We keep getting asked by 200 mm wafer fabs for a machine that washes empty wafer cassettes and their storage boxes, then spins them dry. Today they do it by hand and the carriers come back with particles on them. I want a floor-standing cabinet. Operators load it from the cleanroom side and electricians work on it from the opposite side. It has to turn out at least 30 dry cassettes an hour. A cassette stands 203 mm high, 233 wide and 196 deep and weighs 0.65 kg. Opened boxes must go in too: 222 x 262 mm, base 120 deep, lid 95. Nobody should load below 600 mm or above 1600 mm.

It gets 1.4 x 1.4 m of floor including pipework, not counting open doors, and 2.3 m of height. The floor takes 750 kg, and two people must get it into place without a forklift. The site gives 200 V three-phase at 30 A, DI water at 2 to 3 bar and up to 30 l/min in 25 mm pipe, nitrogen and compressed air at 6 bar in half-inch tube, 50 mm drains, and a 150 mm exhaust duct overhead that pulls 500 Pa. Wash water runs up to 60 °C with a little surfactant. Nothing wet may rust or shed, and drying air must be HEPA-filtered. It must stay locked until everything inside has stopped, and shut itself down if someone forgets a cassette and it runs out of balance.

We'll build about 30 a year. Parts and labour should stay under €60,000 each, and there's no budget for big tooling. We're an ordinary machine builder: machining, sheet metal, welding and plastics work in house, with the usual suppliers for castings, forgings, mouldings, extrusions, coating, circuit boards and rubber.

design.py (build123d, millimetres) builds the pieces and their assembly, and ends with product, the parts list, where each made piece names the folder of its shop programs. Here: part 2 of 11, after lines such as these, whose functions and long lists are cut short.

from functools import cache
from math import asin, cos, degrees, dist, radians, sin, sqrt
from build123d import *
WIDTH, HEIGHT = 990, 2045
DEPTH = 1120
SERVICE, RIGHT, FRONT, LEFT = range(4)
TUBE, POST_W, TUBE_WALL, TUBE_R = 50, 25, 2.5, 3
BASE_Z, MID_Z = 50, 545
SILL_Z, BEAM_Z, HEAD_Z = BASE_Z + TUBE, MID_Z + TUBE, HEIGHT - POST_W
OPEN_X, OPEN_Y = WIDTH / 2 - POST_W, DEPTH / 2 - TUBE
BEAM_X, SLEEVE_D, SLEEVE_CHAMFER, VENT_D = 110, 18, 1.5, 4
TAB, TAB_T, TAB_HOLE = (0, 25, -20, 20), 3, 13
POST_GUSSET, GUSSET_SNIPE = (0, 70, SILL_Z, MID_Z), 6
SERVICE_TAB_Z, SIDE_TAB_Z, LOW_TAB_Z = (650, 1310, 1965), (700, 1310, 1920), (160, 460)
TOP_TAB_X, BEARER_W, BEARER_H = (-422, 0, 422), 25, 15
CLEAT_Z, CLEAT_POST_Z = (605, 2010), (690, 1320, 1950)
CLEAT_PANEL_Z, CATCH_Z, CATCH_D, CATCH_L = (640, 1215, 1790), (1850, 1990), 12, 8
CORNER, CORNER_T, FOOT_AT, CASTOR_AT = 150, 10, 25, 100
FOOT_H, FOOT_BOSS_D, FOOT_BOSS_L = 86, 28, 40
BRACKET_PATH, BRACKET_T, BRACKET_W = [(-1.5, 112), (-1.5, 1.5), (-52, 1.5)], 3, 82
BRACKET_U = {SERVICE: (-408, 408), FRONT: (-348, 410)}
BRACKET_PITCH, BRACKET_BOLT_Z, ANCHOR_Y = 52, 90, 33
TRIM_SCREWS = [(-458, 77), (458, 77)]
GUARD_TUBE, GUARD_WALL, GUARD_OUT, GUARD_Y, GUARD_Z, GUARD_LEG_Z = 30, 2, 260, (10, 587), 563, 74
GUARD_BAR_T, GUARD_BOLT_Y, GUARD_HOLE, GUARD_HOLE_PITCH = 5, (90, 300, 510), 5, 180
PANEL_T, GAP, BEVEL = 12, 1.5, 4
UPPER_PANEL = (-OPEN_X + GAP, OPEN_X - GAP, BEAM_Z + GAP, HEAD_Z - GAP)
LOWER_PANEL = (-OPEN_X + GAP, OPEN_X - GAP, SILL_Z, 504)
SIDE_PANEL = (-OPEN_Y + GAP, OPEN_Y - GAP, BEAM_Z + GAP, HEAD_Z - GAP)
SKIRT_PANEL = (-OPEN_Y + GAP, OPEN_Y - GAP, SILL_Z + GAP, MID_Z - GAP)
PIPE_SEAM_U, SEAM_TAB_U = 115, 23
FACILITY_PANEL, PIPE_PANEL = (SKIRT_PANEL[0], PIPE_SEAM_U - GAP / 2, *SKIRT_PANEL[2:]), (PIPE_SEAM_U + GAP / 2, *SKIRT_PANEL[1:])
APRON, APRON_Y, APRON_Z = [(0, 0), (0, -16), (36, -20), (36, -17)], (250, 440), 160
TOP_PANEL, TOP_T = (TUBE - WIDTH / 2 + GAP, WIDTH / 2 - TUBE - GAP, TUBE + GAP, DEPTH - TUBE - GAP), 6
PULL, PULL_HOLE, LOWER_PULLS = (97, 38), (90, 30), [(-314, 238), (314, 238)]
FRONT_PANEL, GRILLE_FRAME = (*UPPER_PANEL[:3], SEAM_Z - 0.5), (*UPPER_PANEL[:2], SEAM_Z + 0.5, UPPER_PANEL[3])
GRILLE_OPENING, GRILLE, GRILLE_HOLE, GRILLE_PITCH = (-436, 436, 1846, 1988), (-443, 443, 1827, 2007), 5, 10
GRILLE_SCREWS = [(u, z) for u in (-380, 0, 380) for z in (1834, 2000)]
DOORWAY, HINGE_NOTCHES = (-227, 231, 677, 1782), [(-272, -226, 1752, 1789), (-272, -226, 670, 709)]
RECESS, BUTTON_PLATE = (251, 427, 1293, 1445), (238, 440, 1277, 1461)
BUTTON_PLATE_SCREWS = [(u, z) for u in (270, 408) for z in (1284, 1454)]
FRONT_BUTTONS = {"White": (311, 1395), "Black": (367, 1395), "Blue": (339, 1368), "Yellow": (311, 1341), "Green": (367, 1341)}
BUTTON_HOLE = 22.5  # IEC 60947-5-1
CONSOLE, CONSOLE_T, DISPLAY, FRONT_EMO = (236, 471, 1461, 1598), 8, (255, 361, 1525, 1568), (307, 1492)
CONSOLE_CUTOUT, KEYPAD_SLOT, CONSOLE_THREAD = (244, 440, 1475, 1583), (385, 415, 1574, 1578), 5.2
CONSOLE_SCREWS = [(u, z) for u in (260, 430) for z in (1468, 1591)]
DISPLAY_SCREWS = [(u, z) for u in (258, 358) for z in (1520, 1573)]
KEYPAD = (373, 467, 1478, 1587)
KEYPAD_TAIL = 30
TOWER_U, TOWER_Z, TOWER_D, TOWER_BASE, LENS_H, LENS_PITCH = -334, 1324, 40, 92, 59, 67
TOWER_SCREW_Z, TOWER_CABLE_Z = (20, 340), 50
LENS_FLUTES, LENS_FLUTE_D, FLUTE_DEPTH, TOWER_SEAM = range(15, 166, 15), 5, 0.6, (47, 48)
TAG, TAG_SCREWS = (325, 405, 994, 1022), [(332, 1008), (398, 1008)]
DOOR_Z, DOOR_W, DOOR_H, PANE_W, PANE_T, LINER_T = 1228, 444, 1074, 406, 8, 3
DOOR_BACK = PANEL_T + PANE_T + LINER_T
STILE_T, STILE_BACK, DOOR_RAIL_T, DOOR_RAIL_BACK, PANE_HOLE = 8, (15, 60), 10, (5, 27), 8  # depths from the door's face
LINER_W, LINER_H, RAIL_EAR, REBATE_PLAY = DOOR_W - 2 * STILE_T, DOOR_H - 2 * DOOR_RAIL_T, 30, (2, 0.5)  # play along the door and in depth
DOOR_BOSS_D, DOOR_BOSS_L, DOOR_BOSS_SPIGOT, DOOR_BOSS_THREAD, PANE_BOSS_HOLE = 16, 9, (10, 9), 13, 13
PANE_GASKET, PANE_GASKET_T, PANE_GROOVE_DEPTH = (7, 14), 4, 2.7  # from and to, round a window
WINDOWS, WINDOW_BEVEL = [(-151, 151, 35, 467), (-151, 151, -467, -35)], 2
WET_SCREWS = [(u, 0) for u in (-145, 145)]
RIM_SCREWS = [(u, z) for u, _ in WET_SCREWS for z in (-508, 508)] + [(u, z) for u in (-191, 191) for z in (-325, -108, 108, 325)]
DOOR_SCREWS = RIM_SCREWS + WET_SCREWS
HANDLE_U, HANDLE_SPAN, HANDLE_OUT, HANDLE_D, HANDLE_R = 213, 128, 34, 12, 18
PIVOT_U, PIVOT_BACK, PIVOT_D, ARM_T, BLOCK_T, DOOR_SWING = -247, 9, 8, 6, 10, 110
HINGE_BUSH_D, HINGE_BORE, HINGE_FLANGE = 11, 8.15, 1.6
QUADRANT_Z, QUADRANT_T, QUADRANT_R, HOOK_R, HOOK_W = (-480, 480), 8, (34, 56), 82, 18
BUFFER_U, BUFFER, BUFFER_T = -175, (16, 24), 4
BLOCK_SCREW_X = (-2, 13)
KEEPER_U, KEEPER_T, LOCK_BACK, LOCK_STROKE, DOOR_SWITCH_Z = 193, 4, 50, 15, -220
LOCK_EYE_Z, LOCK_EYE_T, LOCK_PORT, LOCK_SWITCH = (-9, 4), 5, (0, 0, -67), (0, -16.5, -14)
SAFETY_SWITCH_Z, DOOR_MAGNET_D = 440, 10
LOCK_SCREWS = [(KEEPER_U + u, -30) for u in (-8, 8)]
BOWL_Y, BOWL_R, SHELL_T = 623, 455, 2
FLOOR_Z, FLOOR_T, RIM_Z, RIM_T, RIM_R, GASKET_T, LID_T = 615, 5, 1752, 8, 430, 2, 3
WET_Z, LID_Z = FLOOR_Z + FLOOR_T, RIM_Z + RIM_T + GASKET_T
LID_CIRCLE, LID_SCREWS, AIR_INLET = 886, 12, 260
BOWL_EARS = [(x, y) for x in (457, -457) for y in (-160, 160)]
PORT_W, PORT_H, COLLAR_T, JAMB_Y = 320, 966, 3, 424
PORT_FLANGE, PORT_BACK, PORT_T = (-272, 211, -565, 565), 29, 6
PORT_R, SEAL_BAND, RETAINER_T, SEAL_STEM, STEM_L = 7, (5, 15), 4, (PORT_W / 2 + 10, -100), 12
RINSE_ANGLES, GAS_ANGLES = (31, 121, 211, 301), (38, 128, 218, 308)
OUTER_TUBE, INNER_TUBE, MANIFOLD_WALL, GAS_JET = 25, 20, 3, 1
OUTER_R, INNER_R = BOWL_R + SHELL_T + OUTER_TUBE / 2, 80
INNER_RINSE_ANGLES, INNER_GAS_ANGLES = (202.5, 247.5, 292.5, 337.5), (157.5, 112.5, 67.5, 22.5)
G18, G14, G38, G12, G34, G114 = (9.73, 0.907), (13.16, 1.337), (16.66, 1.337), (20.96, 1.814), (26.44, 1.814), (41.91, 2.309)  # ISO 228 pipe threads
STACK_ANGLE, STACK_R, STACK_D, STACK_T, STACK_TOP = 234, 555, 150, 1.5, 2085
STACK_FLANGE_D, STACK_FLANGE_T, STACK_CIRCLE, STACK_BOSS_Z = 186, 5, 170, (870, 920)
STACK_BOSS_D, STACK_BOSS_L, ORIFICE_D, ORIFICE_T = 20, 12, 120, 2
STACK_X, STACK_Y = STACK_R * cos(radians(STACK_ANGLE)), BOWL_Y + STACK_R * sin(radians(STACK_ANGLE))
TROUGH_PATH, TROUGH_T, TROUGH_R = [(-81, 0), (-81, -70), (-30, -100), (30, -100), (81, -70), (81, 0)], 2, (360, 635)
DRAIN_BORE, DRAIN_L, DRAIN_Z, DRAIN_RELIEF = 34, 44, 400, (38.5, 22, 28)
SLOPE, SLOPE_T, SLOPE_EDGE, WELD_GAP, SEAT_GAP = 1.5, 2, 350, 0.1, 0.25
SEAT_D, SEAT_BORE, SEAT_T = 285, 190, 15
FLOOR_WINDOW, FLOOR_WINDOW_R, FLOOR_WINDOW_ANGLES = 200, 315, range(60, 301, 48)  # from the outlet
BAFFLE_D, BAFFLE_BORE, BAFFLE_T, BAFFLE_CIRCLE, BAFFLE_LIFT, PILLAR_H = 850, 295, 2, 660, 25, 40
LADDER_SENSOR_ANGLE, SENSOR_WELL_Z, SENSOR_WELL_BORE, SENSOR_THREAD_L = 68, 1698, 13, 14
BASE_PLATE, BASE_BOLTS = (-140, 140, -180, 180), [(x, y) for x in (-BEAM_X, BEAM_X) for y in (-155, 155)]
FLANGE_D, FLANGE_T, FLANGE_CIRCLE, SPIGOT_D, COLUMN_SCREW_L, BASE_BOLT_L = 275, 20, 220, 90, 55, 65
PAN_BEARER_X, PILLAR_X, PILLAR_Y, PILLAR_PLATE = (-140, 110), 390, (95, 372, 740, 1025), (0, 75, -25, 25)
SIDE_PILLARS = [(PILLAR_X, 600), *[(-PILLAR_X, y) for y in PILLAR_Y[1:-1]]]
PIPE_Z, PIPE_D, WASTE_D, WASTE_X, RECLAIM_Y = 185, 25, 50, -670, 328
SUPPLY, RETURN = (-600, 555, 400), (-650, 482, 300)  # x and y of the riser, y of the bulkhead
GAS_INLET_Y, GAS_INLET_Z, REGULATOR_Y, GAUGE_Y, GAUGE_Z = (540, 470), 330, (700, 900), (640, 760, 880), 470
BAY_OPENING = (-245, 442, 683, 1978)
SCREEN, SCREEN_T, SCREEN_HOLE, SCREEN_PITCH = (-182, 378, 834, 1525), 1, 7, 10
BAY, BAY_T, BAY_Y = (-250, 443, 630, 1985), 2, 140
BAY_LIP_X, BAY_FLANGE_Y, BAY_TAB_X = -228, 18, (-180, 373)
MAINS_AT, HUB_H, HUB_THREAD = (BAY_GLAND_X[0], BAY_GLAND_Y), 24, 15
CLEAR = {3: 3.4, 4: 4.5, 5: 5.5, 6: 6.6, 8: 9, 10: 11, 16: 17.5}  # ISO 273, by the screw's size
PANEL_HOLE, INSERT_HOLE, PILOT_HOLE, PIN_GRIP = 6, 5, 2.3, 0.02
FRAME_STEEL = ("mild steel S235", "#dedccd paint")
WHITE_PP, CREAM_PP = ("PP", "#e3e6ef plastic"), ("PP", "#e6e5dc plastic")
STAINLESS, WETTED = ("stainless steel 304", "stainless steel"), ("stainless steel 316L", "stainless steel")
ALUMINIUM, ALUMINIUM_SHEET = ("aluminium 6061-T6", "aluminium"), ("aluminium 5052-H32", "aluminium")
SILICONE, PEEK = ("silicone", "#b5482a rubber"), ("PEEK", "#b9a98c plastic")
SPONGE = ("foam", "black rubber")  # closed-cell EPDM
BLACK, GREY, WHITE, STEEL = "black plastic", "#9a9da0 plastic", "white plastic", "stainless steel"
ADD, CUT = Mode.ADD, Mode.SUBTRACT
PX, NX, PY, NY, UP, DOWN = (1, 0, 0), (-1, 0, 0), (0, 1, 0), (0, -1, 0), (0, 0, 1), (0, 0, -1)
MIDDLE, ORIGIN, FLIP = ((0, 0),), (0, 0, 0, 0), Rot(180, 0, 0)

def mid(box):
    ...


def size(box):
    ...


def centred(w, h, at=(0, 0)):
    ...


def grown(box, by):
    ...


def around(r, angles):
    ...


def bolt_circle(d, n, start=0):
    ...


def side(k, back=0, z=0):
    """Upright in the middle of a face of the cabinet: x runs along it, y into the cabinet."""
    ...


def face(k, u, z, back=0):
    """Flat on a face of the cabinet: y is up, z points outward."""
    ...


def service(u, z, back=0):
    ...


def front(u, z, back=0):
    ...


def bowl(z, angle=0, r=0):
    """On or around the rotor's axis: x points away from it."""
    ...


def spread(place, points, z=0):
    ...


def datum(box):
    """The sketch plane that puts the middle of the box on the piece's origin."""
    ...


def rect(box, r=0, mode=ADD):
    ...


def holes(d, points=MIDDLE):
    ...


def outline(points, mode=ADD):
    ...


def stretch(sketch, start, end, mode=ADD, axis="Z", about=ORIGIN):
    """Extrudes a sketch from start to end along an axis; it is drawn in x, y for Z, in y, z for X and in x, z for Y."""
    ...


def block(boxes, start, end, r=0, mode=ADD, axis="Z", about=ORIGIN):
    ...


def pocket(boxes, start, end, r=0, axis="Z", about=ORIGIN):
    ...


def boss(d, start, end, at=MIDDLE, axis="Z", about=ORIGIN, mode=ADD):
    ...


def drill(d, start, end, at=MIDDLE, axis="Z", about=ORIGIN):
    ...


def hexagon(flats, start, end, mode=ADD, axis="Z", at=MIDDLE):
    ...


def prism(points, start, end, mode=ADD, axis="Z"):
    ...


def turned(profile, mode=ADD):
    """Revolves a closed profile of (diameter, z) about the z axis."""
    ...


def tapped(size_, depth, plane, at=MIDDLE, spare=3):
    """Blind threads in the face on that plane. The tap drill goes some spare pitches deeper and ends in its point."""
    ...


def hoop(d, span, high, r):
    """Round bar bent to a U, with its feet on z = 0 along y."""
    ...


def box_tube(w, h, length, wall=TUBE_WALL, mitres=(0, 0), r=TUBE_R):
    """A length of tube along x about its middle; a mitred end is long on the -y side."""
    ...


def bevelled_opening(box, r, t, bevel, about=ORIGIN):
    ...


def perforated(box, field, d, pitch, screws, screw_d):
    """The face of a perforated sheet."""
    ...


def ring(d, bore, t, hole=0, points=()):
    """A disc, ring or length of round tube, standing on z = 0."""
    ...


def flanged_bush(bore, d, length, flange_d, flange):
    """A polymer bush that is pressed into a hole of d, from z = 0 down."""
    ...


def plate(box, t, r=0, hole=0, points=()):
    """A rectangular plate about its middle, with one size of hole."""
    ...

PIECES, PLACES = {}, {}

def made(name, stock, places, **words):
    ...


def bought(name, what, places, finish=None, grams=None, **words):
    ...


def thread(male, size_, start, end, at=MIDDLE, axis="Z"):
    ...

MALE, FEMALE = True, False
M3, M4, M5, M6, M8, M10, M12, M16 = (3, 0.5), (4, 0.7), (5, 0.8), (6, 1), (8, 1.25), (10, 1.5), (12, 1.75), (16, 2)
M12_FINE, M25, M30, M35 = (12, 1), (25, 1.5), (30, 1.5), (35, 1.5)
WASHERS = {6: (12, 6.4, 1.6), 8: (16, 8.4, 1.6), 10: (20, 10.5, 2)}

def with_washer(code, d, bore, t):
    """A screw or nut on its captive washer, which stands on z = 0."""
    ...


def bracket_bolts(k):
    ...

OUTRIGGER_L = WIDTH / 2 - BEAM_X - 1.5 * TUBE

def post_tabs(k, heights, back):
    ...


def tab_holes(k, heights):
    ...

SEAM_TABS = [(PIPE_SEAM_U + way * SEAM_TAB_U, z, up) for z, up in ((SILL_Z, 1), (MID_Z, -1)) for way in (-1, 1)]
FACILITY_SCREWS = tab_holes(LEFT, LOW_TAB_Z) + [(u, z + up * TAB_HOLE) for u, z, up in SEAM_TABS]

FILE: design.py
def make_castor_fork():
    with BuildPart() as part:
        boss(M12[0], 0, CORNER_T - 0.5)
        hexagon(46, -6, 0)
        boss(56, -18, -6)
        for y in (-20, 17):
            prism([(-14, -17), (14, -17), (28, -56), (24, -66), (12, -66)], y, y + 3, axis="Y")
        boss(10, -20, 20, [(18, -56)], "Y")
    return part.part


def make_castor_wheel():
    with BuildPart() as part:
        boss(63, -16, 16, [(18, -56)], "Y")
        drill(10.1, -16, 16, [(18, -56)], "Y")
    return part.part


def make_floor_anchor():
    """The end of a floor stud with its washer and nut."""
    with BuildPart() as part:
        turned([(0, 0), (8, 0), (8, BRACKET_T), (22, BRACKET_T), (22, BRACKET_T + 2), (8, BRACKET_T + 2), (8, 15), (0, 15)])
        hexagon(13, BRACKET_T + 2, BRACKET_T + 9)
    return part.part


def make_bracket_bolt():
    return with_washer("ISO4017 M6x16", 12, M6[0], WASHERS[6][2])


GUARD_L, GUARD_MID = GUARD_Y[1] - GUARD_Y[0], sum(GUARD_Y) / 2
GUARD_ARM, GUARD_X = GUARD_OUT - GUARD_BAR_T, -WIDTH / 2 - GUARD_OUT + GUARD_TUBE / 2
GUARD_LEG = GUARD_Z - GUARD_TUBE / 2 - GUARD_LEG_Z


def make_guard_rail():
    with BuildPart() as part:
        box_tube(GUARD_TUBE, GUARD_TUBE, GUARD_L, GUARD_WALL, (1, 1))
        drill(GUARD_HOLE, 0, GUARD_TUBE, [(x, 0) for x in (-262, -GUARD_HOLE_PITCH / 2, GUARD_HOLE_PITCH / 2, 262)])
    return part.part


def make_guard_arm():
    with BuildPart() as part:
        box_tube(GUARD_TUBE, GUARD_TUBE, GUARD_ARM, GUARD_WALL, (1, 0))
        drill(GUARD_HOLE, -GUARD_TUBE, GUARD_TUBE)
    return part.part


def make_guard_bar():
    return plate(centred(GUARD_L, GUARD_TUBE), GUARD_BAR_T, 0, CLEAR[6], [(GUARD_MID - y, 0) for y in GUARD_BOLT_Y])


def make_guard_leg():
    with BuildPart() as part:
        box_tube(GUARD_TUBE, GUARD_TUBE, GUARD_LEG, GUARD_WALL)
    return part.part


def make_guard_leg_plate():
    return plate(centred(GUARD_TUBE, GUARD_TUBE), 6, TUBE_R, 12, MIDDLE)


FACES, SIDES = (SERVICE, FRONT), (RIGHT, LEFT)
CORNER_PLACES = [side(k, TUBE, SILL_Z - CORNER_T) * Pos(TUBE - (DEPTH if k % 2 else WIDTH) / 2, 0, 0) for k in range(4)]
POST_PLACES = {k: [side(k, TUBE / 2, (SILL_Z + HEAD_Z) / 2) * Rot(0, 0, a) * Pos(OPEN_X + POST_W / 2, 0, 0) * Rot(0, -90, 0) for a in (180, 0)] for k in FACES}
GUARD_CORNER = Pos(GUARD_X, GUARD_Y[1] - GUARD_TUBE / 2, 0)

made("Service sill", FRAME_STEEL, side(SERVICE, TUBE / 2, BASE_Z + TUBE / 2))
made("Front sill", FRAME_STEEL, side(FRONT, TUBE / 2, BASE_Z + TUBE / 2))
made("Side sill", FRAME_STEEL, [side(k, TUBE / 2, BASE_Z + TUBE / 2) for k in SIDES])
made("Service post", FRAME_STEEL, POST_PLACES[SERVICE])
made("Front post", FRAME_STEEL, POST_PLACES[FRONT])
made("Cross rail", FRAME_STEEL, [side(k, TUBE / 2, MID_Z + TUBE / 2) for k in FACES])
made("Right rail", FRAME_STEEL, side(RIGHT, TUBE / 2, MID_Z + TUBE / 2))
made("Left rail", FRAME_STEEL, side(LEFT, TUBE / 2, MID_Z + TUBE / 2))
made("Drive beam", FRAME_STEEL, [Pos(x, DEPTH / 2, MID_Z + TUBE / 2) * Rot(0, 0, 90) for x in (-BEAM_X, BEAM_X)])
made("Outrigger", FRAME_STEEL, [bowl(MID_Z + TUBE / 2) * Pos(x + (TUBE + OUTRIGGER_L) / 2 * x / BEAM_X, y, 0) for x, y in BASE_BOLTS])
made("Beam sleeve", FRAME_STEEL, spread(bowl(MID_Z), BASE_BOLTS))
made("Top cross rail", FRAME_STEEL, [side(k, TUBE / 2, HEAD_Z + POST_W / 2) for k in FACES])
made("Top side rail", FRAME_STEEL, [side(k, TUBE / 2, HEAD_Z + POST_W / 2) for k in SIDES])
made("Header strip", FRAME_STEEL, [side(k, 0, MID_Z) for k in FACES])
made("Post gusset", FRAME_STEEL, [place for k in FACES for place in post_tabs(k, [mid(POST_GUSSET)[1]], PANEL_T)])
made("Corner plate", FRAME_STEEL, CORNER_PLACES)
made("Pan bearer", FRAME_STEEL, [Plane((x, DEPTH / 2, BASE_Z + TUBE / 2), PY, PX).location for x in PAN_BEARER_X])
made("Pillar plate", FRAME_STEEL, [Pos(x / PILLAR_X * (WIDTH / 2 - TUBE - mid(PILLAR_PLATE)[0]), y, SILL_Z - CORNER_T) for x, y in SIDE_PILLARS])
made("Foot boss", FRAME_STEEL, [at * Pos(FOOT_AT, FOOT_AT, -FOOT_BOSS_L) for at in CORNER_PLACES], threads=thread(FEMALE, M16, 0, FOOT_BOSS_L))
made("Bowl pad", FRAME_STEEL, spread(bowl(BEAM_Z), BOWL_EARS))
made("Plain tab", FRAME_STEEL, post_tabs(SERVICE, SERVICE_TAB_Z, PANEL_T))
TAPPED_TABS = [  # the tabs, and the members that share them evenly
    (post_tabs(RIGHT, LOW_TAB_Z + SIDE_TAB_Z, PANEL_T), ["Service post-2", "Front post-1"]),
    (post_tabs(LEFT, LOW_TAB_Z + SIDE_TAB_Z, PANEL_T), ["Front post-2", "Service post-1"]),
    ([face(LEFT, u, z, PANEL_T + TAB_T) * Rot(0, 0, 90 * up) for u, z, up in SEAM_TABS], ["Side sill-2", "Left rail-1"]),
    ([side(k, TUBE, HEIGHT - TOP_T - BEARER_H - TAB_T) * Pos(x, 0, 0) * Rot(0, 0, 90) for k in FACES for x in TOP_TAB_X], ["Top cross rail-1", "Top cross rail-2"]),
    ([service(x, z, BAY_FLANGE_Y + BAY_T + TAB_T) * Rot(0, 0, a) for z, a in ((BEAM_Z, 90), (HEAD_Z, -90)) for x in BAY_TAB_X], ["Cross rail-1", "Top cross rail-1"])]
made("Tapped tab", FRAME_STEEL, [place for places, _ in TAPPED_TABS for place in places])
bought("Levelling foot", "levelling foot M16 x 70, pad 60", [at * Pos(FOOT_AT, FOOT_AT, CORNER_T - SILL_Z) for at in CORNER_PLACES], STEEL, 310, threads=thread(MALE, M16, 24, FOOT_H))
bought("Foot nut", "ISO4032 M16", [at * FLIP for at in PLACES["Foot boss"]])
CASTOR = "swivel castor 63 mm, 250 kg, M12 stem"
bought("Castor fork", CASTOR, [at * Pos(CASTOR_AT, CASTOR_AT, 0) for at in CORNER_PLACES], "zinc steel", 450, threads=thread(MALE, M12, 0, CORNER_T - 0.5))
bought("Castor wheel", CASTOR, PLACES["Castor fork"], WHITE, 120)
made("Floor bracket", STAINLESS, [side(k) * Pos(u, 0, 0) for k in FACES for u in BRACKET_U[k]])
bought("Bracket bolt", "hexagon bolt M6 x 16 with captive washer", [face(k, *p, -BRACKET_T) for k in FACES for p in bracket_bolts(k)], STEEL, 7, material=STAINLESS[0],
       threads=thread(MALE, M6, 0, WASHERS[6][2] - 16))
bought("Floor anchor", "floor anchor stud M8 with washer and nut", [side(k) * Pos(u, -ANCHOR_Y, 0) for k in FACES for u, _ in bracket_bolts(k)], STEEL, 15)
bought("Trim screw", "ISO7045 M5x10", [face(k, *p) for k in FACES for p in TRIM_SCREWS], STEEL)
made("Guard bar", FRAME_STEEL, face(LEFT, DEPTH / 2 - GUARD_MID, GUARD_Z))
made("Guard arm", FRAME_STEEL, [Pos(-WIDTH / 2 - GUARD_BAR_T - GUARD_ARM / 2, GUARD_MID, GUARD_Z) * Rot(a, 0, 0) * Pos(0, (GUARD_TUBE - GUARD_L) / 2, 0) for a in (0, 180)])
made("Guard rail", FRAME_STEEL, Pos(GUARD_X, GUARD_MID, GUARD_Z) * Rot(0, 0, -90))
made("Guard leg", FRAME_STEEL, GUARD_CORNER * Pos(0, 0, GUARD_LEG_Z + GUARD_LEG / 2) * Rot(0, -90, 0))
made("Guard leg plate", FRAME_STEEL, GUARD_CORNER * Pos(0, 0, GUARD_LEG_Z) * FLIP, threads=thread(FEMALE, M12, 0, 6))
bought("Guard foot", "levelling foot M12 x 80, pad 48", GUARD_CORNER, "blackened steel", 170, threads=thread(MALE, M12, 24, GUARD_LEG_Z + 20))
bought("Guard foot nut", "ISO4032 M12", GUARD_CORNER * Pos(0, 0, GUARD_LEG_Z - 6) * FLIP)
bought("Guard screw", "ISO4762 M6x16", [face(LEFT, DEPTH / 2 - y, GUARD_Z, -GUARD_BAR_T) for y in GUARD_BOLT_Y], STEEL)


# ---------------------------------------------------------------- panels

def insert_holes(points, about):
    drill(INSERT_HOLE, 0, 8, points, about=about)


def pilot_holes(points, about, start=0):
    drill(PILOT_HOLE, start, start + 9.5, points, about=about)


def make_service_panel():
    with BuildPart() as part:
        block(UPPER_PANEL, 0, PANEL_T, 4, about=UPPER_PANEL)
        bevelled_opening(BAY_OPENING, 35, PANEL_T, BEVEL, UPPER_PANEL)
        insert_holes(tab_holes(SERVICE, SERVICE_TAB_Z), UPPER_PANEL)
    return part.part


def make_lower_panel():
    with BuildPart() as part:
        with BuildSketch(datum(LOWER_PANEL)):
            rect(LOWER_PANEL, 4)
            for at in LOWER_PULLS:
                rect(centred(*PULL_HOLE, at), 3, CUT)
        extrude(amount=PANEL_T)
        drill(CATCH_D, 0, CATCH_L, tab_holes(SERVICE, LOW_TAB_Z), about=LOWER_PANEL)
    return part.part


def make_side_panel():
    return plate(SIDE_PANEL, PANEL_T, 4, PANEL_HOLE, tab_holes(RIGHT, SIDE_TAB_Z))


def make_skirt_panel():
    return plate(SKIRT_PANEL, PANEL_T, 4, PANEL_HOLE, tab_holes(RIGHT, LOW_TAB_Z))


def on_left(ys, z):
    return [(DEPTH / 2 - y, z) for y in ys]


def make_facility_panel():
    """Carries the gas fittings, regulators and gauges, all on hoses, and comes off by itself."""
    with BuildPart() as part:
        with BuildSketch(datum(FACILITY_PANEL)):
            rect(FACILITY_PANEL, 4)
            holes(PANEL_HOLE, [(u, z) for u, z in FACILITY_SCREWS if u < PIPE_SEAM_U])
            holes(G12[0], on_left(GAS_INLET_Y, GAS_INLET_Z) + on_left(GAUGE_Y, GAUGE_Z))
            holes(30, on_left(REGULATOR_Y, GAS_INLET_Z))
        extrude(amount=PANEL_T)
    return part.part


def make_pipe_panel():
    """Stays on the frame with the cemented pipes."""
    with BuildPart() as part:
        with BuildSketch(datum(PIPE_PANEL)):
            rect(PIPE_PANEL, 4)
            holes(PANEL_HOLE, [(u, z) for u, z in FACILITY_SCREWS if u > PIPE_SEAM_U])
            holes(G34[0], on_left((SUPPLY[2], RETURN[2]), PIPE_Z))
            holes(WASTE_D + 2, on_left((STACK_Y, RECLAIM_Y), DRAIN_Z))
        extrude(amount=PANEL_T)
    return part.part


def make_drip_apron():
    """Welded along the panel under both water bulkheads; it sheds into the pan."""
    with BuildPart() as part:
        prism(APRON, 0, APRON_Y[1] - APRON_Y[0], axis="Y")
    return part.part


TOP_SCREWS = [(x, y) for y in (TUBE + TAB_HOLE, DEPTH - TUBE - TAB_HOLE) for x in TOP_TAB_X]


def make_top_panel():
    with BuildPart() as part:
        with BuildSketch(datum(TOP_PANEL)):
            rect(TOP_PANEL, 4)
            holes(PANEL_HOLE, TOP_SCREWS)
            holes(STACK_D + 4, [(STACK_X, STACK_Y)])
            holes(M25[0] + 0.5, [MAINS_AT])
        extrude(amount=TOP_T)
    return part.part


def make_roof_bearer():
    return plate((-BEARER_W / 2, BEARER_W / 2, *TOP_PANEL[2:]), BEARER_H, 0, CLEAR[5], [(x, y) for x, y in TOP_SCREWS if not x])


def make_conduit_hub():
    with BuildPart() as part:
        turned([(0, -HUB_THREAD), (M25[0], -HUB_THREAD), (M25[0], 0), (28, 0), (28, HUB_H), (0, HUB_H)])
        hexagon(30, 0, 7)
        drill(19, -HUB_THREAD, HUB_H)
    return part.part


def make_conduit_nut():
    return thin_nut(32, M25[0], 6)


def flush_pull(grip):
    """A snap-in recessed pull for a panel as thick as grip."""
    w, h = PULL_HOLE[0] - 0.2, PULL_HOLE[1] - 0.2
    with BuildPart() as part:
        block(centred(*PULL), 0, 2, 2)
        block(centred(w, h), -18, 0, 3)
        for way in (-1, 1):
            prism([(way * (h / 2 - 1), -grip), (way * (h / 2 + 0.6), -grip), (way * h / 2, -grip - 4), (way * (h / 2 - 1), -grip - 4)], -15, 15, axis="X")
        pocket(centred(w - 4, h - 3), -16.5, 0, 2)
        pocket(centred(w - 6, h - 7, (0, -1)), 0, 2, 2)
    return part.part


def make_panel_pull():
    return flush_pull(PANEL_T)


made("Service panel", WHITE_PP, service(*mid(UPPER_PANEL), PANEL_T))
bought("Service panel insert", "INSERT M4x6", [service(*p, PANEL_T) * FLIP for p in tab_holes(SERVICE, SERVICE_TAB_Z)])
bought("Service panel screw", "ISO4762 M4x8", [at * Pos(0, 0, TAB_T) for at in PLACES["Service panel insert"]], STEEL)
made("Lower panel", WHITE_PP, [face(k, *mid(LOWER_PANEL), PANEL_T) for k in FACES])
POT_MAGNET = "press-in pot magnet 12 x 8 with barbed cup, 30 N"
bought("Pot magnet", POT_MAGNET, [face(k, *p, PANEL_T) * FLIP for k in FACES for p in tab_holes(k, LOW_TAB_Z)], "zinc steel", 6)
bought("Panel pull", "snap-in flush pull 97 x 38 for 12 mm panels", [face(k, *p) for k in FACES for p in LOWER_PULLS], BLACK, 16, material="ABS")
made("Side panel", WHITE_PP, [face(k, *mid(SIDE_PANEL), PANEL_T) for k in SIDES])
made("Skirt panel", WHITE_PP, face(RIGHT, *mid(SKIRT_PANEL), PANEL_T))
made("Facility panel", WHITE_PP, face(LEFT, *mid(FACILITY_PANEL), PANEL_T))
made("Pipe panel", WHITE_PP, face(LEFT, *mid(PIPE_PANEL), PANEL_T))
made("Drip apron", WHITE_PP, Pos(PANEL_T - WIDTH / 2, APRON_Y[0], APRON_Z))
bought("Side panel screw", "ISO7380 M5x16", [face(k, *p) for k, heights in ((RIGHT, SIDE_TAB_Z + LOW_TAB_Z), (LEFT, SIDE_TAB_Z)) for p in tab_holes(k, heights)], STEEL)
bought("Facility panel screw", "ISO7380 M5x16", [face(LEFT, *p) for p in FACILITY_SCREWS], STEEL)

made("Roof bearer", ALUMINIUM, [Pos(x, DEPTH / 2, HEIGHT - TOP_T - BEARER_H) for x in TOP_TAB_X])
made("Top panel", WHITE_PP, Pos(*mid(TOP_PANEL), HEIGHT - TOP_T))
bought("Conduit hub", "conduit hub M25", Pos(*MAINS_AT, HEIGHT), GREY, 20, material="PA6", threads=thread(MALE, M25, 0, -HUB_THREAD))
bought("Conduit nut", "conduit lock nut M25 x 1.5", Pos(*MAINS_AT, HEIGHT - TOP_T) * FLIP, GREY, 4, material="PA6", threads=thread(FEMALE, M25, 0, 6))
bought("Top panel screw", "ISO7380 M5x25", spread(Pos(), TOP_SCREWS, HEIGHT), STEEL)


# ---------------------------------------------------------------- operator face

def cleat(hand):
    """Angle 25 x 25 x 3 along y, with one leg on the post and the other behind the panels."""
    leg, half, about = TAB[1], (CLEAT_Z[1] - CLEAT_Z[0]) / 2, (0, 0, *CLEAT_Z)
    with BuildPart() as part:
        prism([(0, 0), (hand * leg, 0), (hand * leg, -TAB_T), (hand * TAB_T, -TAB_T), (hand * TAB_T, -leg), (0, -leg)], -half, half, axis="Y")
        drill(CLEAR[4], -TAB_T, 0, [(hand * TAB_HOLE, z) for z in CLEAT_PANEL_Z], about=about)
        drill(CLEAR[5], -TAB_T, TAB_T, [(z - mid(about)[1], PANEL_T - TUBE / 2) for z in CLEAT_POST_Z], "X")
    return part.part


def make_left_cleat():
    return cleat(1)


def make_right_cleat():
    return cleat(-1)


def make_front_panel():
    with BuildPart() as part:
        with BuildSketch(datum(FRONT_PANEL)) as plan:
            rect(FRONT_PANEL)
            for opening in (DOORWAY, *HINGE_NOTCHES, CONSOLE_CUTOUT):
                rect(opening, 0, CUT)
            fillet(plan.vertices(), 3)  # the cutter's radius
            holes(CLEAR[4], CONSOLE_SCREWS + [(TOWER_U, TOWER_Z + z) for z in TOWER_SCREW_Z])
            holes(20, [(TOWER_U, TOWER_Z + TOWER_CABLE_Z)])
        extrude(amount=PANEL_T)
        bevelled_opening(RECESS, 20, PANEL_T, BEVEL, FRONT_PANEL)
        insert_holes(tab_holes(FRONT, CLEAT_PANEL_Z), FRONT_PANEL)
        pilot_holes(BUTTON_PLATE_SCREWS, FRONT_PANEL)
        drill(PILOT_HOLE, 0, PANEL_T, TAG_SCREWS, about=FRONT_PANEL)
    return part.part


def make_grille_frame():
    """It pulls off its magnets, and both filters come out forward."""
    with BuildPart() as part:
        with BuildSketch(datum(GRILLE_FRAME)):
            rect(GRILLE_FRAME, 2)
            rect(GRILLE_OPENING, 25, CUT)
        extrude(amount=PANEL_T)
        drill(CATCH_D, 0, CATCH_L, tab_holes(FRONT, CATCH_Z), about=GRILLE_FRAME)
        pilot_holes(GRILLE_SCREWS, GRILLE_FRAME)
    return part.part


GRILLE_HOLES = (GRILLE_OPENING, GRILLE_HOLE, GRILLE_PITCH, GRILLE_SCREWS, CLEAR[3])


def make_grille():
    with BuildPart() as part:
        extrude(perforated(GRILLE, *GRILLE_HOLES), SCREEN_T, dir=UP, clean=False)
    return part.part


def make_panel_magnet():
    with BuildPart() as part:
        turned([(0, -CATCH_L), (CATCH_D - 1, -CATCH_L), (CATCH_D + 0.08, 1 - CATCH_L), (CATCH_D + 0.08, 0), (0, 0)])
    return part.part


def make_console():
    with BuildPart() as part:
        with BuildSketch(datum(CONSOLE)):
            rect(CONSOLE, 3)
            rect(DISPLAY, 3, CUT)
            rect(KEYPAD_SLOT, 1.9, CUT)
            holes(BUTTON_HOLE, [FRONT_EMO])
        extrude(amount=CONSOLE_T)
        for size_, screws in ((M4, CONSOLE_SCREWS), (M3, DISPLAY_SCREWS)):
            tapped(size_, CONSOLE_THREAD, datum(CONSOLE).location * FLIP, [(u, -v) for u, v in screws], spare=2)
    return part.part


def make_display():
    with BuildPart() as part:
        block(grown(DISPLAY, 8.5), -2, 0, about=DISPLAY)
        drill(CLEAR[3], -2, 0, DISPLAY_SCREWS, about=DISPLAY)
        block(grown(DISPLAY, -0.5), 0, CONSOLE_T - 2, 3, about=DISPLAY)
        block(centred(80, 30), -10, -2)
        block(centred(18, 5), -12.5, -10)  # pin header 2 x 7
    return part.part


def make_keypad():
    with BuildPart() as part:
        block(KEYPAD, 0, 0.6, 4, about=KEYPAD)
        arrows = [centred(10, 10, at) for at in ((399, 1571), (386.5, 1559), (411.5, 1559), (399, 1547))]
        keys = [centred(18, 14, at) for at in ((433.5, 1565.5), (455, 1565.5), (433.5, 1546), (455, 1546), (433.5, 1526.5))]
        block(arrows + keys + [(376, 421, 1481, 1504)], 0.6, 1.4, 2, about=KEYPAD)
        boss(13, 0.6, 1.4, [(387, 1533), (411, 1533), (399, 1520)], about=KEYPAD)
        block(centred(18, 0.3, mid(KEYPAD_SLOT)), -KEYPAD_TAIL, 0, about=KEYPAD)
        block(centred(18, 2.6, mid(KEYPAD_SLOT)), -KEYPAD_TAIL, 14 - KEYPAD_TAIL, about=KEYPAD)
    return part.part


def make_button_plate():
    with BuildPart() as part:
        with BuildSketch(datum(BUTTON_PLATE)):
            rect(BUTTON_PLATE, 4)
            holes(BUTTON_HOLE, FRONT_BUTTONS.values())
            holes(CLEAR[3], BUTTON_PLATE_SCREWS)
        extrude(amount=2)
    return part.part


def make_tag_plate():
    return plate(TAG, 2, 6, 3.2, TAG_SCREWS)


def tower_section(start, end, back=0, mode=ADD):
    """The tower's D section, from the plane back to its round front."""
    with BuildSketch() as section:
        with Locations((0, TOWER_D / 2)):
            Circle(TOWER_D / 2)
        rect((-TOWER_D / 2, TOWER_D / 2, 0, TOWER_D / 2))
        rect((-TOWER_D, TOWER_D, -1, back), 0, CUT)
    stretch(section.sketch, start, end, mode, "Y")


def make_tower_body():
    with BuildPart() as part:
        tower_section(0, TOWER_BASE + 4 * LENS_PITCH - 2)
        for k in range(4):
            pocket((-TOWER_D, TOWER_D, TOWER_BASE + k * LENS_PITCH, TOWER_BASE + k * LENS_PITCH + LENS_H), 10, TOWER_D + 1)
        pocket((-TOWER_D, TOWER_D, *TOWER_SEAM), TOWER_D / 2, TOWER_D + 1)
        boss(TOWER_D - 2 * FLUTE_DEPTH, *TOWER_SEAM, [(0, TOWER_D / 2)], "Y")
        drill(4, 0, 9, [(0, z) for z in TOWER_SCREW_Z])
        pocket(centred(12.4, 5, (0, TOWER_CABLE_Z)), 0, 6)  # JST PH socket
    return part.part


def make_lens():
    """Fluted, to spread the light."""
    with BuildPart() as part:
        tower_section(0, LENS_H, 10)
        drill(LENS_FLUTE_D, 0, LENS_H, [(x, y + TOWER_D / 2) for x, y in around((TOWER_D + LENS_FLUTE_D) / 2 - FLUTE_DEPTH, LENS_FLUTES)], "Y")
    return part.part


made("Left cleat", FRAME_STEEL, front(-OPEN_X, sum(CLEAT_Z) / 2, PANEL_T))
made("Right cleat", FRAME_STEEL, front(OPEN_X, sum(CLEAT_Z) / 2, PANEL_T))
bought("Cleat screw", "ISO7380 M5x10", [front(way * (OPEN_X - TAB_T), z, TUBE / 2) * Rot(0, -90 * way, 0) for way in (-1, 1) for z in CLEAT_POST_Z], STEEL)
made("Front panel", WHITE_PP, front(*mid(FRONT_PANEL), PANEL_T))
made("Grille frame", CREAM_PP, front(*mid(GRILLE_FRAME), PANEL_T))
bought("Front panel insert", "INSERT M4x6", [front(*p, PANEL_T) * FLIP for p in tab_holes(FRONT, CLEAT_PANEL_Z)])
bought("Grille magnet", POT_MAGNET, [front(*p, PANEL_T) * FLIP for p in tab_holes(FRONT, CATCH_Z)], "zinc steel", 6)
bought("Front panel screw", "ISO4762 M4x8", [at * Pos(0, 0, TAB_T) for at in PLACES["Front panel insert"]], STEEL)
made("Grille", (STAINLESS[0], "#e6e5dc paint"), front(*mid(GRILLE), PANEL_T + SCREEN_T))
bought("Grille screw", "TAPPING 2.9x9.5", [front(*p, PANEL_T + SCREEN_T) * FLIP for p in GRILLE_SCREWS], STEEL)
made("Console", (ALUMINIUM[0], "#232221 paint"), front(*mid(CONSOLE)))
bought("Console screw", "ISO7380 M4x16", [front(*p, PANEL_T) * FLIP for p in CONSOLE_SCREWS], STEEL)
bought("Display", "vacuum fluorescent display module 4 x 20, 5 V 1.5 W", front(*mid(DISPLAY)), "#27352b plastic", 110)
bought("Display screw", "ISO7380 M3x6", [front(*p, 2) * FLIP for p in DISPLAY_SCREWS], STEEL)
bought("Keypad", "self-adhesive membrane keypad, 12 keys", front(*mid(KEYPAD), -CONSOLE_T), "#2b3238 plastic", 12, material="PET")
made("Button plate", (ALUMINIUM_SHEET[0], "#dcd6c8 paint"), front(*mid(BUTTON_PLATE), PANEL_T + 2))
bought("Button plate screw", "TAPPING 2.9x9.5", [front(*p, PANEL_T + 2) * FLIP for p in BUTTON_PLATE_SCREWS], STEEL)
made("Tag plate", ("ABS", BLACK), front(*mid(TAG)))
bought("Tag screw", "TAPPING 2.9x9.5", [front(*p, -2) for p in TAG_SCREWS], "blackened steel")
TOWER = "wall-mounted signal tower 40 mm, four tiers, 24 V 4 W"
LENSES = {"Blue": "#1287a8", "Amber": "#b4601c", "Red": "#8c1c1c", "Green": "#176b36"}
bought("Tower body", TOWER, front(TOWER_U, TOWER_Z), "#c4c4c2 plastic", 200, threads=thread(FEMALE, M4, 0, 9, [(0, z) for z in TOWER_SCREW_Z]))
for tier, (colour, tint) in enumerate(LENSES.items()):
    bought(f"{colour} lens", TOWER, front(TOWER_U, TOWER_Z + TOWER_BASE + tier * LENS_PITCH), f"{tint} plastic", 35)
bought("Tower screw", "ISO7380 M4x20", [front(TOWER_U, TOWER_Z + z, PANEL_T) * FLIP for z in TOWER_SCREW_Z], STEEL)


# ---------------------------------------------------------------- loading door

REBATE_W, REBATE_DEPTH = DOOR_RAIL_T + REBATE_PLAY[0], PANEL_T - DOOR_RAIL_BACK[0] + REBATE_PLAY[1]


def make_door_frame():
    """A rebate along each end hides the steel rail. The two middle screws locate it; the wide holes let it grow when it is warm."""
    with BuildPart() as part:
        with BuildSketch():
            RectangleRounded(DOOR_W, DOOR_H, 2)
            holes(CLEAR[5], WET_SCREWS + HANDLE_FEET)
            holes(PANE_HOLE, RIM_SCREWS)
        extrude(amount=PANEL_T)
        for window in WINDOWS:
            bevelled_opening(window, 10, PANEL_T, WINDOW_BEVEL)
        pocket([centred(2 * DOOR_W, 2 * REBATE_W, (0, way * DOOR_H / 2)) for way in (-1, 1)], 0, REBATE_DEPTH)
    return part.part


def band(box, r, inner, outer):
    """Sketches a strip round an opening whose corners have the radius r."""
    rect(grown(box, outer), r + outer)
    rect(grown(box, inner), r + inner, CUT)


def flat_frame(box, r, inner, outer, t):
    with BuildPart() as part:
        with BuildSketch():
            band(centred(*size(box)), r, inner, outer)
        extrude(amount=t)
    return part.part


def make_door_pane():
    """A groove round each window takes its gasket; the wide holes let the pane grow when it is hot."""
    with BuildPart() as part:
        with BuildSketch():
            RectangleRounded(PANE_W, LINER_H - 8, 6)
            holes(PANE_HOLE, RIM_SCREWS)
            holes(PANE_BOSS_HOLE, WET_SCREWS)
            holes(DOOR_MAGNET_D + 0.2, [(KEEPER_U, SAFETY_SWITCH_Z)])
        extrude(amount=PANE_T)
        with BuildSketch():
            for window in WINDOWS:
                band(window, 10, PANE_GASKET[0] - 0.5, PANE_GASKET[1] + 0.5)
        extrude(amount=PANE_GROOVE_DEPTH, mode=CUT)
    return part.part


def make_pane_gasket():
    """Closed-cell EPDM sponge, drawn free; the liner squeezes it by a third."""
    return flat_frame(WINDOWS[0], 10, *PANE_GASKET, PANE_GASKET_T)


def make_door_magnet():
    with BuildPart() as part:
        boss(DOOR_MAGNET_D, 0, PANE_T - 0.5)
    return part.part


def make_door_liner():
    with BuildPart() as part:
        block(centred(LINER_W, LINER_H), 0, LINER_T)
        pocket(WINDOWS, 0, LINER_T, 10)
        drill(M5[0], 0, LINER_T, RIM_SCREWS)
        drill(DOOR_BOSS_SPIGOT[0] + 0.3, 0, LINER_T, WET_SCREWS)
    return part.part


def make_door_stile():
    """Two stiles and two rails, welded round the liner, carry the seal's 2.65 kN to the hinges and the keeper."""
    return plate(centred(LINER_H, STILE_BACK[1] - STILE_BACK[0]), STILE_T)


def make_door_rail():
    """About the middle of the door's face. Its ears take the whole ends of the stiles."""
    (near, far), edge = DOOR_RAIL_BACK, DOOR_W / 2
    half = [(edge, -near), (edge, -STILE_BACK[1]), (edge - STILE_T, -STILE_BACK[1]), (edge - RAIL_EAR, -far)]
    with BuildPart() as part:
        with BuildSketch() as plan:
            outline(half + [(-x, y) for x, y in half[::-1]])
            fillet(plan.vertices().group_by(Axis.Y)[1], 10)
        extrude(amount=DOOR_RAIL_T)
    return part.part


def make_door_boss():
    """Blind, and seal-welded to the liner's wet side, for a screw that lies inside the door seal."""
    d, top = DOOR_BOSS_SPIGOT
    with BuildPart() as part:
        turned([(0, -DOOR_BOSS_L), (DOOR_BOSS_D, -DOOR_BOSS_L), (DOOR_BOSS_D, 0), (d, 0), (d, top - 0.5), (d - 1, top), (0, top)])
        tapped(M5, DOOR_BOSS_THREAD, Plane.XY.offset(top))
    return part.part


def make_door_quadrant():
    """About the pivot. It is welded to the hinge stile, and its hook meets a buffer behind the port flange when the door is open."""
    stop, root = PIVOT_BACK - PORT_BACK - PORT_T - BUFFER_T, PIVOT_U + DOOR_W / 2
    with BuildPart() as part:
        with BuildSketch() as plan:
            with Locations(Rot(0, 0, DOOR_SWING)):
                rect((-HOOK_R, 0, stop - HOOK_W, stop))
            Circle(HOOK_R, mode=Mode.INTERSECT)
            Circle(QUADRANT_R[1])
            with Locations(Rot(0, 0, DOOR_SWING)):
                rect((-HOOK_R, 0, stop - HOOK_W, HOOK_R), mode=Mode.INTERSECT)
            rect((root, HOOK_R, -HOOK_R, -HOOK_W / 2), mode=Mode.INTERSECT)
            holes(2 * QUADRANT_R[0])
            throat = Vector(-sqrt(QUADRANT_R[1] ** 2 - stop ** 2), stop).rotate(Axis.Z, DOOR_SWING)
            fillet(plan.vertices().sort_by_distance(throat)[0], 6)
        extrude(amount=QUADRANT_T)
    return part.part


def make_door_buffer():
    return plate(centred(*BUFFER), BUFFER_T, 2)


def make_hinge_arm():
    """About the pivot. It lies on the door's rail, clear of the plastic frame's end."""
    back, edge = PIVOT_BACK - DOOR_RAIL_BACK[1], PIVOT_U + PANE_W / 2
    with BuildPart() as part:
        with BuildSketch():
            outline([(0, 8), (edge + 28, 8), (edge + 5, -3), (edge - 30, -3), (edge - 30, back), (edge + 5, back), (edge + 19, -10), (0, -8)])
            Circle(8)
            holes(HINGE_BUSH_D)
        extrude(amount=ARM_T)
    return part.part


def make_hinge_bush():
    """Pressing it in closes the bore by 0.07, which leaves 0.1 of play on the bought pin."""
    return flanged_bush(HINGE_BORE, HINGE_BUSH_D, ARM_T, 16, HINGE_FLANGE)


def make_hinge_block():
    back = PIVOT_BACK - PORT_BACK
    with BuildPart() as part:
        with BuildSketch():
            rect((-18, 21, back, 7))
            holes(6)
        extrude(amount=BLOCK_T)
        tapped(M5, 9, Plane.XZ.offset(-back), [(x, BLOCK_T / 2) for x in BLOCK_SCREW_X])
    return part.part


def make_hinge_pin():
    shoulder = ARM_T + 2
    with BuildPart() as part:
        turned([(0, -9.5), (6, -9.5), (6, 0), (PIVOT_D - 0.05, 0), (PIVOT_D - 0.05, shoulder), (13, shoulder), (13, shoulder + 5.5), (0, shoulder + 5.5)])
        hexagon(4, shoulder + 2.5, shoulder + 5.5, CUT)
    return part.part


def make_door_keeper():
    """Welded into the corner of liner and stile."""
    with BuildPart() as part:
        with BuildSketch() as plan:
            rect((KEEPER_U - LINER_W / 2, 10, LOCK_BACK - STILE_BACK[1], LOCK_BACK - DOOR_BACK))
            fillet(plan.vertices().group_by(Axis.Y)[0].sort_by(Axis.X)[-1], 6)
            holes(8.5)
        extrude(amount=KEEPER_T)
    return part.part


def make_door_handle():
    with BuildPart() as part:
        hoop(HANDLE_D, HANDLE_SPAN, HANDLE_OUT, HANDLE_R)
        tapped(M5, 10, FLIP, [(0, z) for _, z in HANDLE_FEET])
    return part.part


def make_door_screw():
    with BuildPart() as part:
        turned([(0, -25), (M5[0], -25), (M5[0], 0), (16, 0), (16, 2.5), (13, 5), (0, 5.5)])
    return part.part


def make_door_seal():
    with BuildPart() as part:
        with BuildSketch():
            band(centred(PORT_W, PORT_H), PORT_R, *SEAL_BAND)
        extrude(amount=PORT_BACK - DOOR_BACK + 1)
        boss(5, -STEM_L, 0, [SEAL_STEM])
    return part.part


def make_inner_retainer():
    """With the outer one it forms the groove of the door seal."""
    return flat_frame(centred(PORT_W, PORT_H), PORT_R, 0, SEAL_BAND[0], RETAINER_T)


def make_outer_retainer():
    return flat_frame(centred(PORT_W, PORT_H), PORT_R, SEAL_BAND[1], sum(SEAL_BAND), RETAINER_T)


LOCK_WALL = LOCK_BACK - PORT_BACK - PORT_T


def make_lock_eye():
    """One above the keeper and one below take the door's load off the cylinder's rod."""
    with BuildPart() as part:
        with BuildSketch() as plan:
            rect((-12, 12, -11, LOCK_WALL))
            fillet(plan.vertices().group_by(Axis.Y)[0], 6)
            holes(8.3)
        extrude(amount=LOCK_EYE_T)
    return part.part


def make_lock_cylinder():
    top = LOCK_EYE_Z[0]
    with BuildPart() as part:
        block((-15, 15, -14, LOCK_WALL), top - 48, top, 3)
        drill(8.1, -50, top)
        drill(4, LOCK_WALL - 8, LOCK_WALL, [(KEEPER_U - u, z) for u, z in LOCK_SCREWS], "Y")
        boss(9, LOCK_PORT[2], top - 48)
        block(centred(6, 5, LOCK_SWITCH), LOCK_SWITCH[2] - 25, LOCK_SWITCH[2])
    return part.part


def make_lock_pin():
    with BuildPart() as part:
        turned([(0, LOCK_STROKE - 50), (8, LOCK_STROKE - 50), (8, 10), (5, 12), (0, 12)])
    return part.part


def make_proximity_switch():
    with BuildPart() as part:
        turned([(0, 0), (12, 0), (12, 34), (9, 34), (9, 40), (0, 40)])
    return part.part


def thin_nut(flats, d, high):
    with BuildPart() as part:
        hexagon(flats, 0, high)
        drill(d, 0, high)
    return part.part


def make_switch_nut():
    return thin_nut(17, 12, 4)


def on_door(u, z, back=0):
    return front(u, DOOR_Z + z, back)


HANDLE_FEET = [(HANDLE_U, way * HANDLE_SPAN / 2) for way in (-1, 1)]
DOOR_PIVOT, LOCK = Pos(-PIVOT_U, DEPTH - PIVOT_BACK, DOOR_Z), Pos(-KEEPER_U, DEPTH - LOCK_BACK, DOOR_Z)
ARM_Z = (-DOOR_H / 2 - ARM_T, DOOR_H / 2)
BLOCK_TOP = [z - HINGE_FLANGE for z in ARM_Z]
BLOCK_SCREWS = [(PIVOT_U - x, z - BLOCK_T / 2) for z in BLOCK_TOP for x in BLOCK_SCREW_X]
LOCK_UNIT, PROXIMITY = "compact air cylinder 16 x 15, spring extended, with reed switch at full stroke", "inductive proximity switch M12, 24 V"

made("Door frame", WHITE_PP, on_door(0, 0, PANEL_T))
made("Door pane", ("PC", "clear"), on_door(0, 0, PANEL_T + PANE_T))
made("Pane gasket", SPONGE, [on_door(*mid(window), DOOR_BACK - LINER_T - PANE_GROOVE_DEPTH + PANE_GASKET_T) for window in WINDOWS])
bought("Door magnet", "coded actuating magnet 10 x 7.5 for a safety switch", on_door(KEEPER_U, SAFETY_SWITCH_Z, PANEL_T + PANE_T), BLACK, 3)
made("Door liner", WETTED, on_door(0, 0, DOOR_BACK))
made("Door stile", WETTED, [on_door(u, 0, sum(STILE_BACK) / 2) * Plane.YZ.location for u in (-DOOR_W / 2, LINER_W / 2)])
made("Door rail", WETTED, [Pos(0, DEPTH, DOOR_Z + z) for z in (-DOOR_H / 2, LINER_H / 2)])
made("Door boss", WETTED, [on_door(*p, DOOR_BACK) for p in WET_SCREWS])
made("Door quadrant", WETTED, [DOOR_PIVOT * Pos(0, 0, z - QUADRANT_T / 2) for z in QUADRANT_Z])
bought("Door buffer", "self-adhesive polyurethane buffer 16 x 24 x 4, 90 Shore A", [on_door(BUFFER_U, z, PORT_BACK + PORT_T) * FLIP for z in QUADRANT_Z], "black rubber", 2, material="rubber PU")
bought("Door screw", "cross-recessed pan-head screw M5 x 25 with white snap-on cap 16", [on_door(*p) for p in DOOR_SCREWS], WHITE, 6, material=STAINLESS[0],
       threads=thread(MALE, M5, 0, -25))
made("Door handle", STAINLESS, on_door(HANDLE_U, 0))
bought("Handle screw", "ISO7380 M5x20", [on_door(*p, PANEL_T) * FLIP for p in HANDLE_FEET], STEEL)
made("Hinge arm", WETTED, [DOOR_PIVOT * Pos(0, 0, z) for z in ARM_Z])
made("Hinge block", STAINLESS, [DOOR_PIVOT * Pos(0, 0, z - BLOCK_T) for z in BLOCK_TOP])
bought("Hinge block screw", "ISO4762 M5x12", [on_door(*p, PORT_BACK + PORT_T) * FLIP for p in BLOCK_SCREWS], STEEL)
made("Hinge bush", PEEK, [at * FLIP for at in PLACES["Hinge arm"]])
bought("Hinge pin", "shoulder screw ISO 7379 8 x 8, M6", [DOOR_PIVOT * Pos(0, 0, z) for z in BLOCK_TOP], STEEL, 10, threads=thread(MALE, M6, 0, -9.5))
made("Door keeper", WETTED, LOCK * Pos(0, 0, -KEEPER_T / 2))
made("Lock eye", WETTED, [LOCK * Pos(0, 0, z) for z in LOCK_EYE_Z])
made("Inner retainer", WETTED, on_door(0, 0, PORT_BACK))
made("Outer retainer", WETTED, on_door(0, 0, PORT_BACK))
bought("Door seal", "inflatable EPDM door seal 10 x 7, endless, 1.5 bar at most", on_door(0, 0, PORT_BACK), "black rubber", 150, material="rubber EPDM")
bought("Lock cylinder", LOCK_UNIT, LOCK, "aluminium", 90,
       threads=thread(FEMALE, M4, LOCK_WALL, LOCK_WALL - 8, [(KEEPER_U - u, z) for u, z in LOCK_SCREWS], "Y"))
bought("Lock pin", LOCK_UNIT, LOCK, STEEL, 15)
bought("Lock screw", "ISO7380 M4x12", [on_door(*p, PORT_BACK) for p in LOCK_SCREWS], STEEL)

bought("Door switch", "inductive proximity switch M12, flush, range 6 mm on all metals, 24 V", on_door(KEEPER_U, DOOR_SWITCH_Z, DOOR_BACK + 2) * FLIP, STEEL, 30, threads=thread(MALE, M12_FINE, 0, 34))
bought("Safety switch", "coded magnetic safety switch M12, assured range 8 mm, 24 V", on_door(KEEPER_U, SAFETY_SWITCH_Z, DOOR_BACK + 2) * FLIP, STEEL, 30, threads=thread(MALE, M12_FINE, 0, 34))


# ---------------------------------------------------------------- bowl

SHELL_D = 2 * (BOWL_R + SHELL_T)
INNER_FEEDS = around(INNER_R, INNER_RINSE_ANGLES + INNER_GAS_ANGLES)
OUTER_FEEDS = around(OUTER_R, RINSE_ANGLES + GAS_ANGLES)
FLANGE_BOLTS, LID_BOLTS, STACK_BOLTS = bolt_circle(FLANGE_CIRCLE, 8), bolt_circle(LID_CIRCLE, LID_SCREWS, 15), bolt_circle(STACK_CIRCLE, 4, 45)
BAFFLE_BOLTS = bolt_circle(BAFFLE_CIRCLE, 4, 45)


def make_bowl_floor():
    """Level, and wet only round the outlet; the sloped floor lies over the rest."""
    with BuildPart() as part:
        with BuildSketch():
            Circle(BOWL_R + 8)
            for x, y in BOWL_EARS:
                rect(centred(70, 40, (x - 24 * x / abs(x), y)), 6)
            with Locations(*[Rot(0, 0, a) for a in RINSE_ANGLES + GAS_ANGLES]):
                rect(centred(OUTER_TUBE + 22, OUTER_TUBE + 12, (OUTER_R - 5, 0)), 5)
            with Locations(Rot(0, 0, STACK_ANGLE)):
                rect((380, STACK_R + 95, -95, 95), 40)
                rect((TROUGH_R[0] + 2, BOWL_R - 8, -76, 76), 10, CUT)
                holes(STACK_D - 2 * STACK_T, [(STACK_R, 0)])
                holes(6, [(STACK_R + u, v) for u, v in STACK_BOLTS])
                holes(FLOOR_WINDOW, around(FLOOR_WINDOW_R, FLOOR_WINDOW_ANGLES))
            holes(SEAT_BORE)
            holes(CLEAR[10], FLANGE_BOLTS)
            holes(CLEAR[6], BOWL_EARS)
            holes(G14[0], OUTER_FEEDS)
        extrude(amount=FLOOR_T)
    return part.part


def make_sloped_floor():
    """Falls to the outlet. It is seal-welded to the shell, the column's seat and, along its low edge, the bowl floor."""
    with BuildPart() as part:
        with BuildSketch():
            Circle(BOWL_R - WELD_GAP)
            rect((SLOPE_EDGE, BOWL_R, -BOWL_R, BOWL_R), 0, CUT)
            holes(SEAT_D + 2 * SEAT_GAP)
        extrude(amount=SLOPE_T)
    return part.part


def make_column_seat(stock=0):
    """Lifts the column's joint above the water on the floor."""
    return ring(SEAT_D, SEAT_BORE, SEAT_T + stock, CLEAR[10], FLANGE_BOLTS)


def make_sensor_well():
    """Hangs from the lid. The ladder sensor is screwed in from below, and its cable leaves dry at the top."""
    with BuildPart() as part:
        boss(STACK_BOSS_D, 0, LID_Z - SENSOR_WELL_Z)
        drill(M12_FINE[0], 0, SENSOR_THREAD_L)
        drill(SENSOR_WELL_BORE, SENSOR_THREAD_L, LID_Z - SENSOR_WELL_Z)
    return part.part


def make_ladder_sensor():
    """Looks down on the circle that the tips of the eight carrier rails run on. A ladder 4 degrees off its seat has both tips 5 off that circle,
    and the detent pulls it in from 5 degrees. A cycle begins with one turn at 6 rpm, and stops unless eight are counted."""
    return make_proximity_switch()
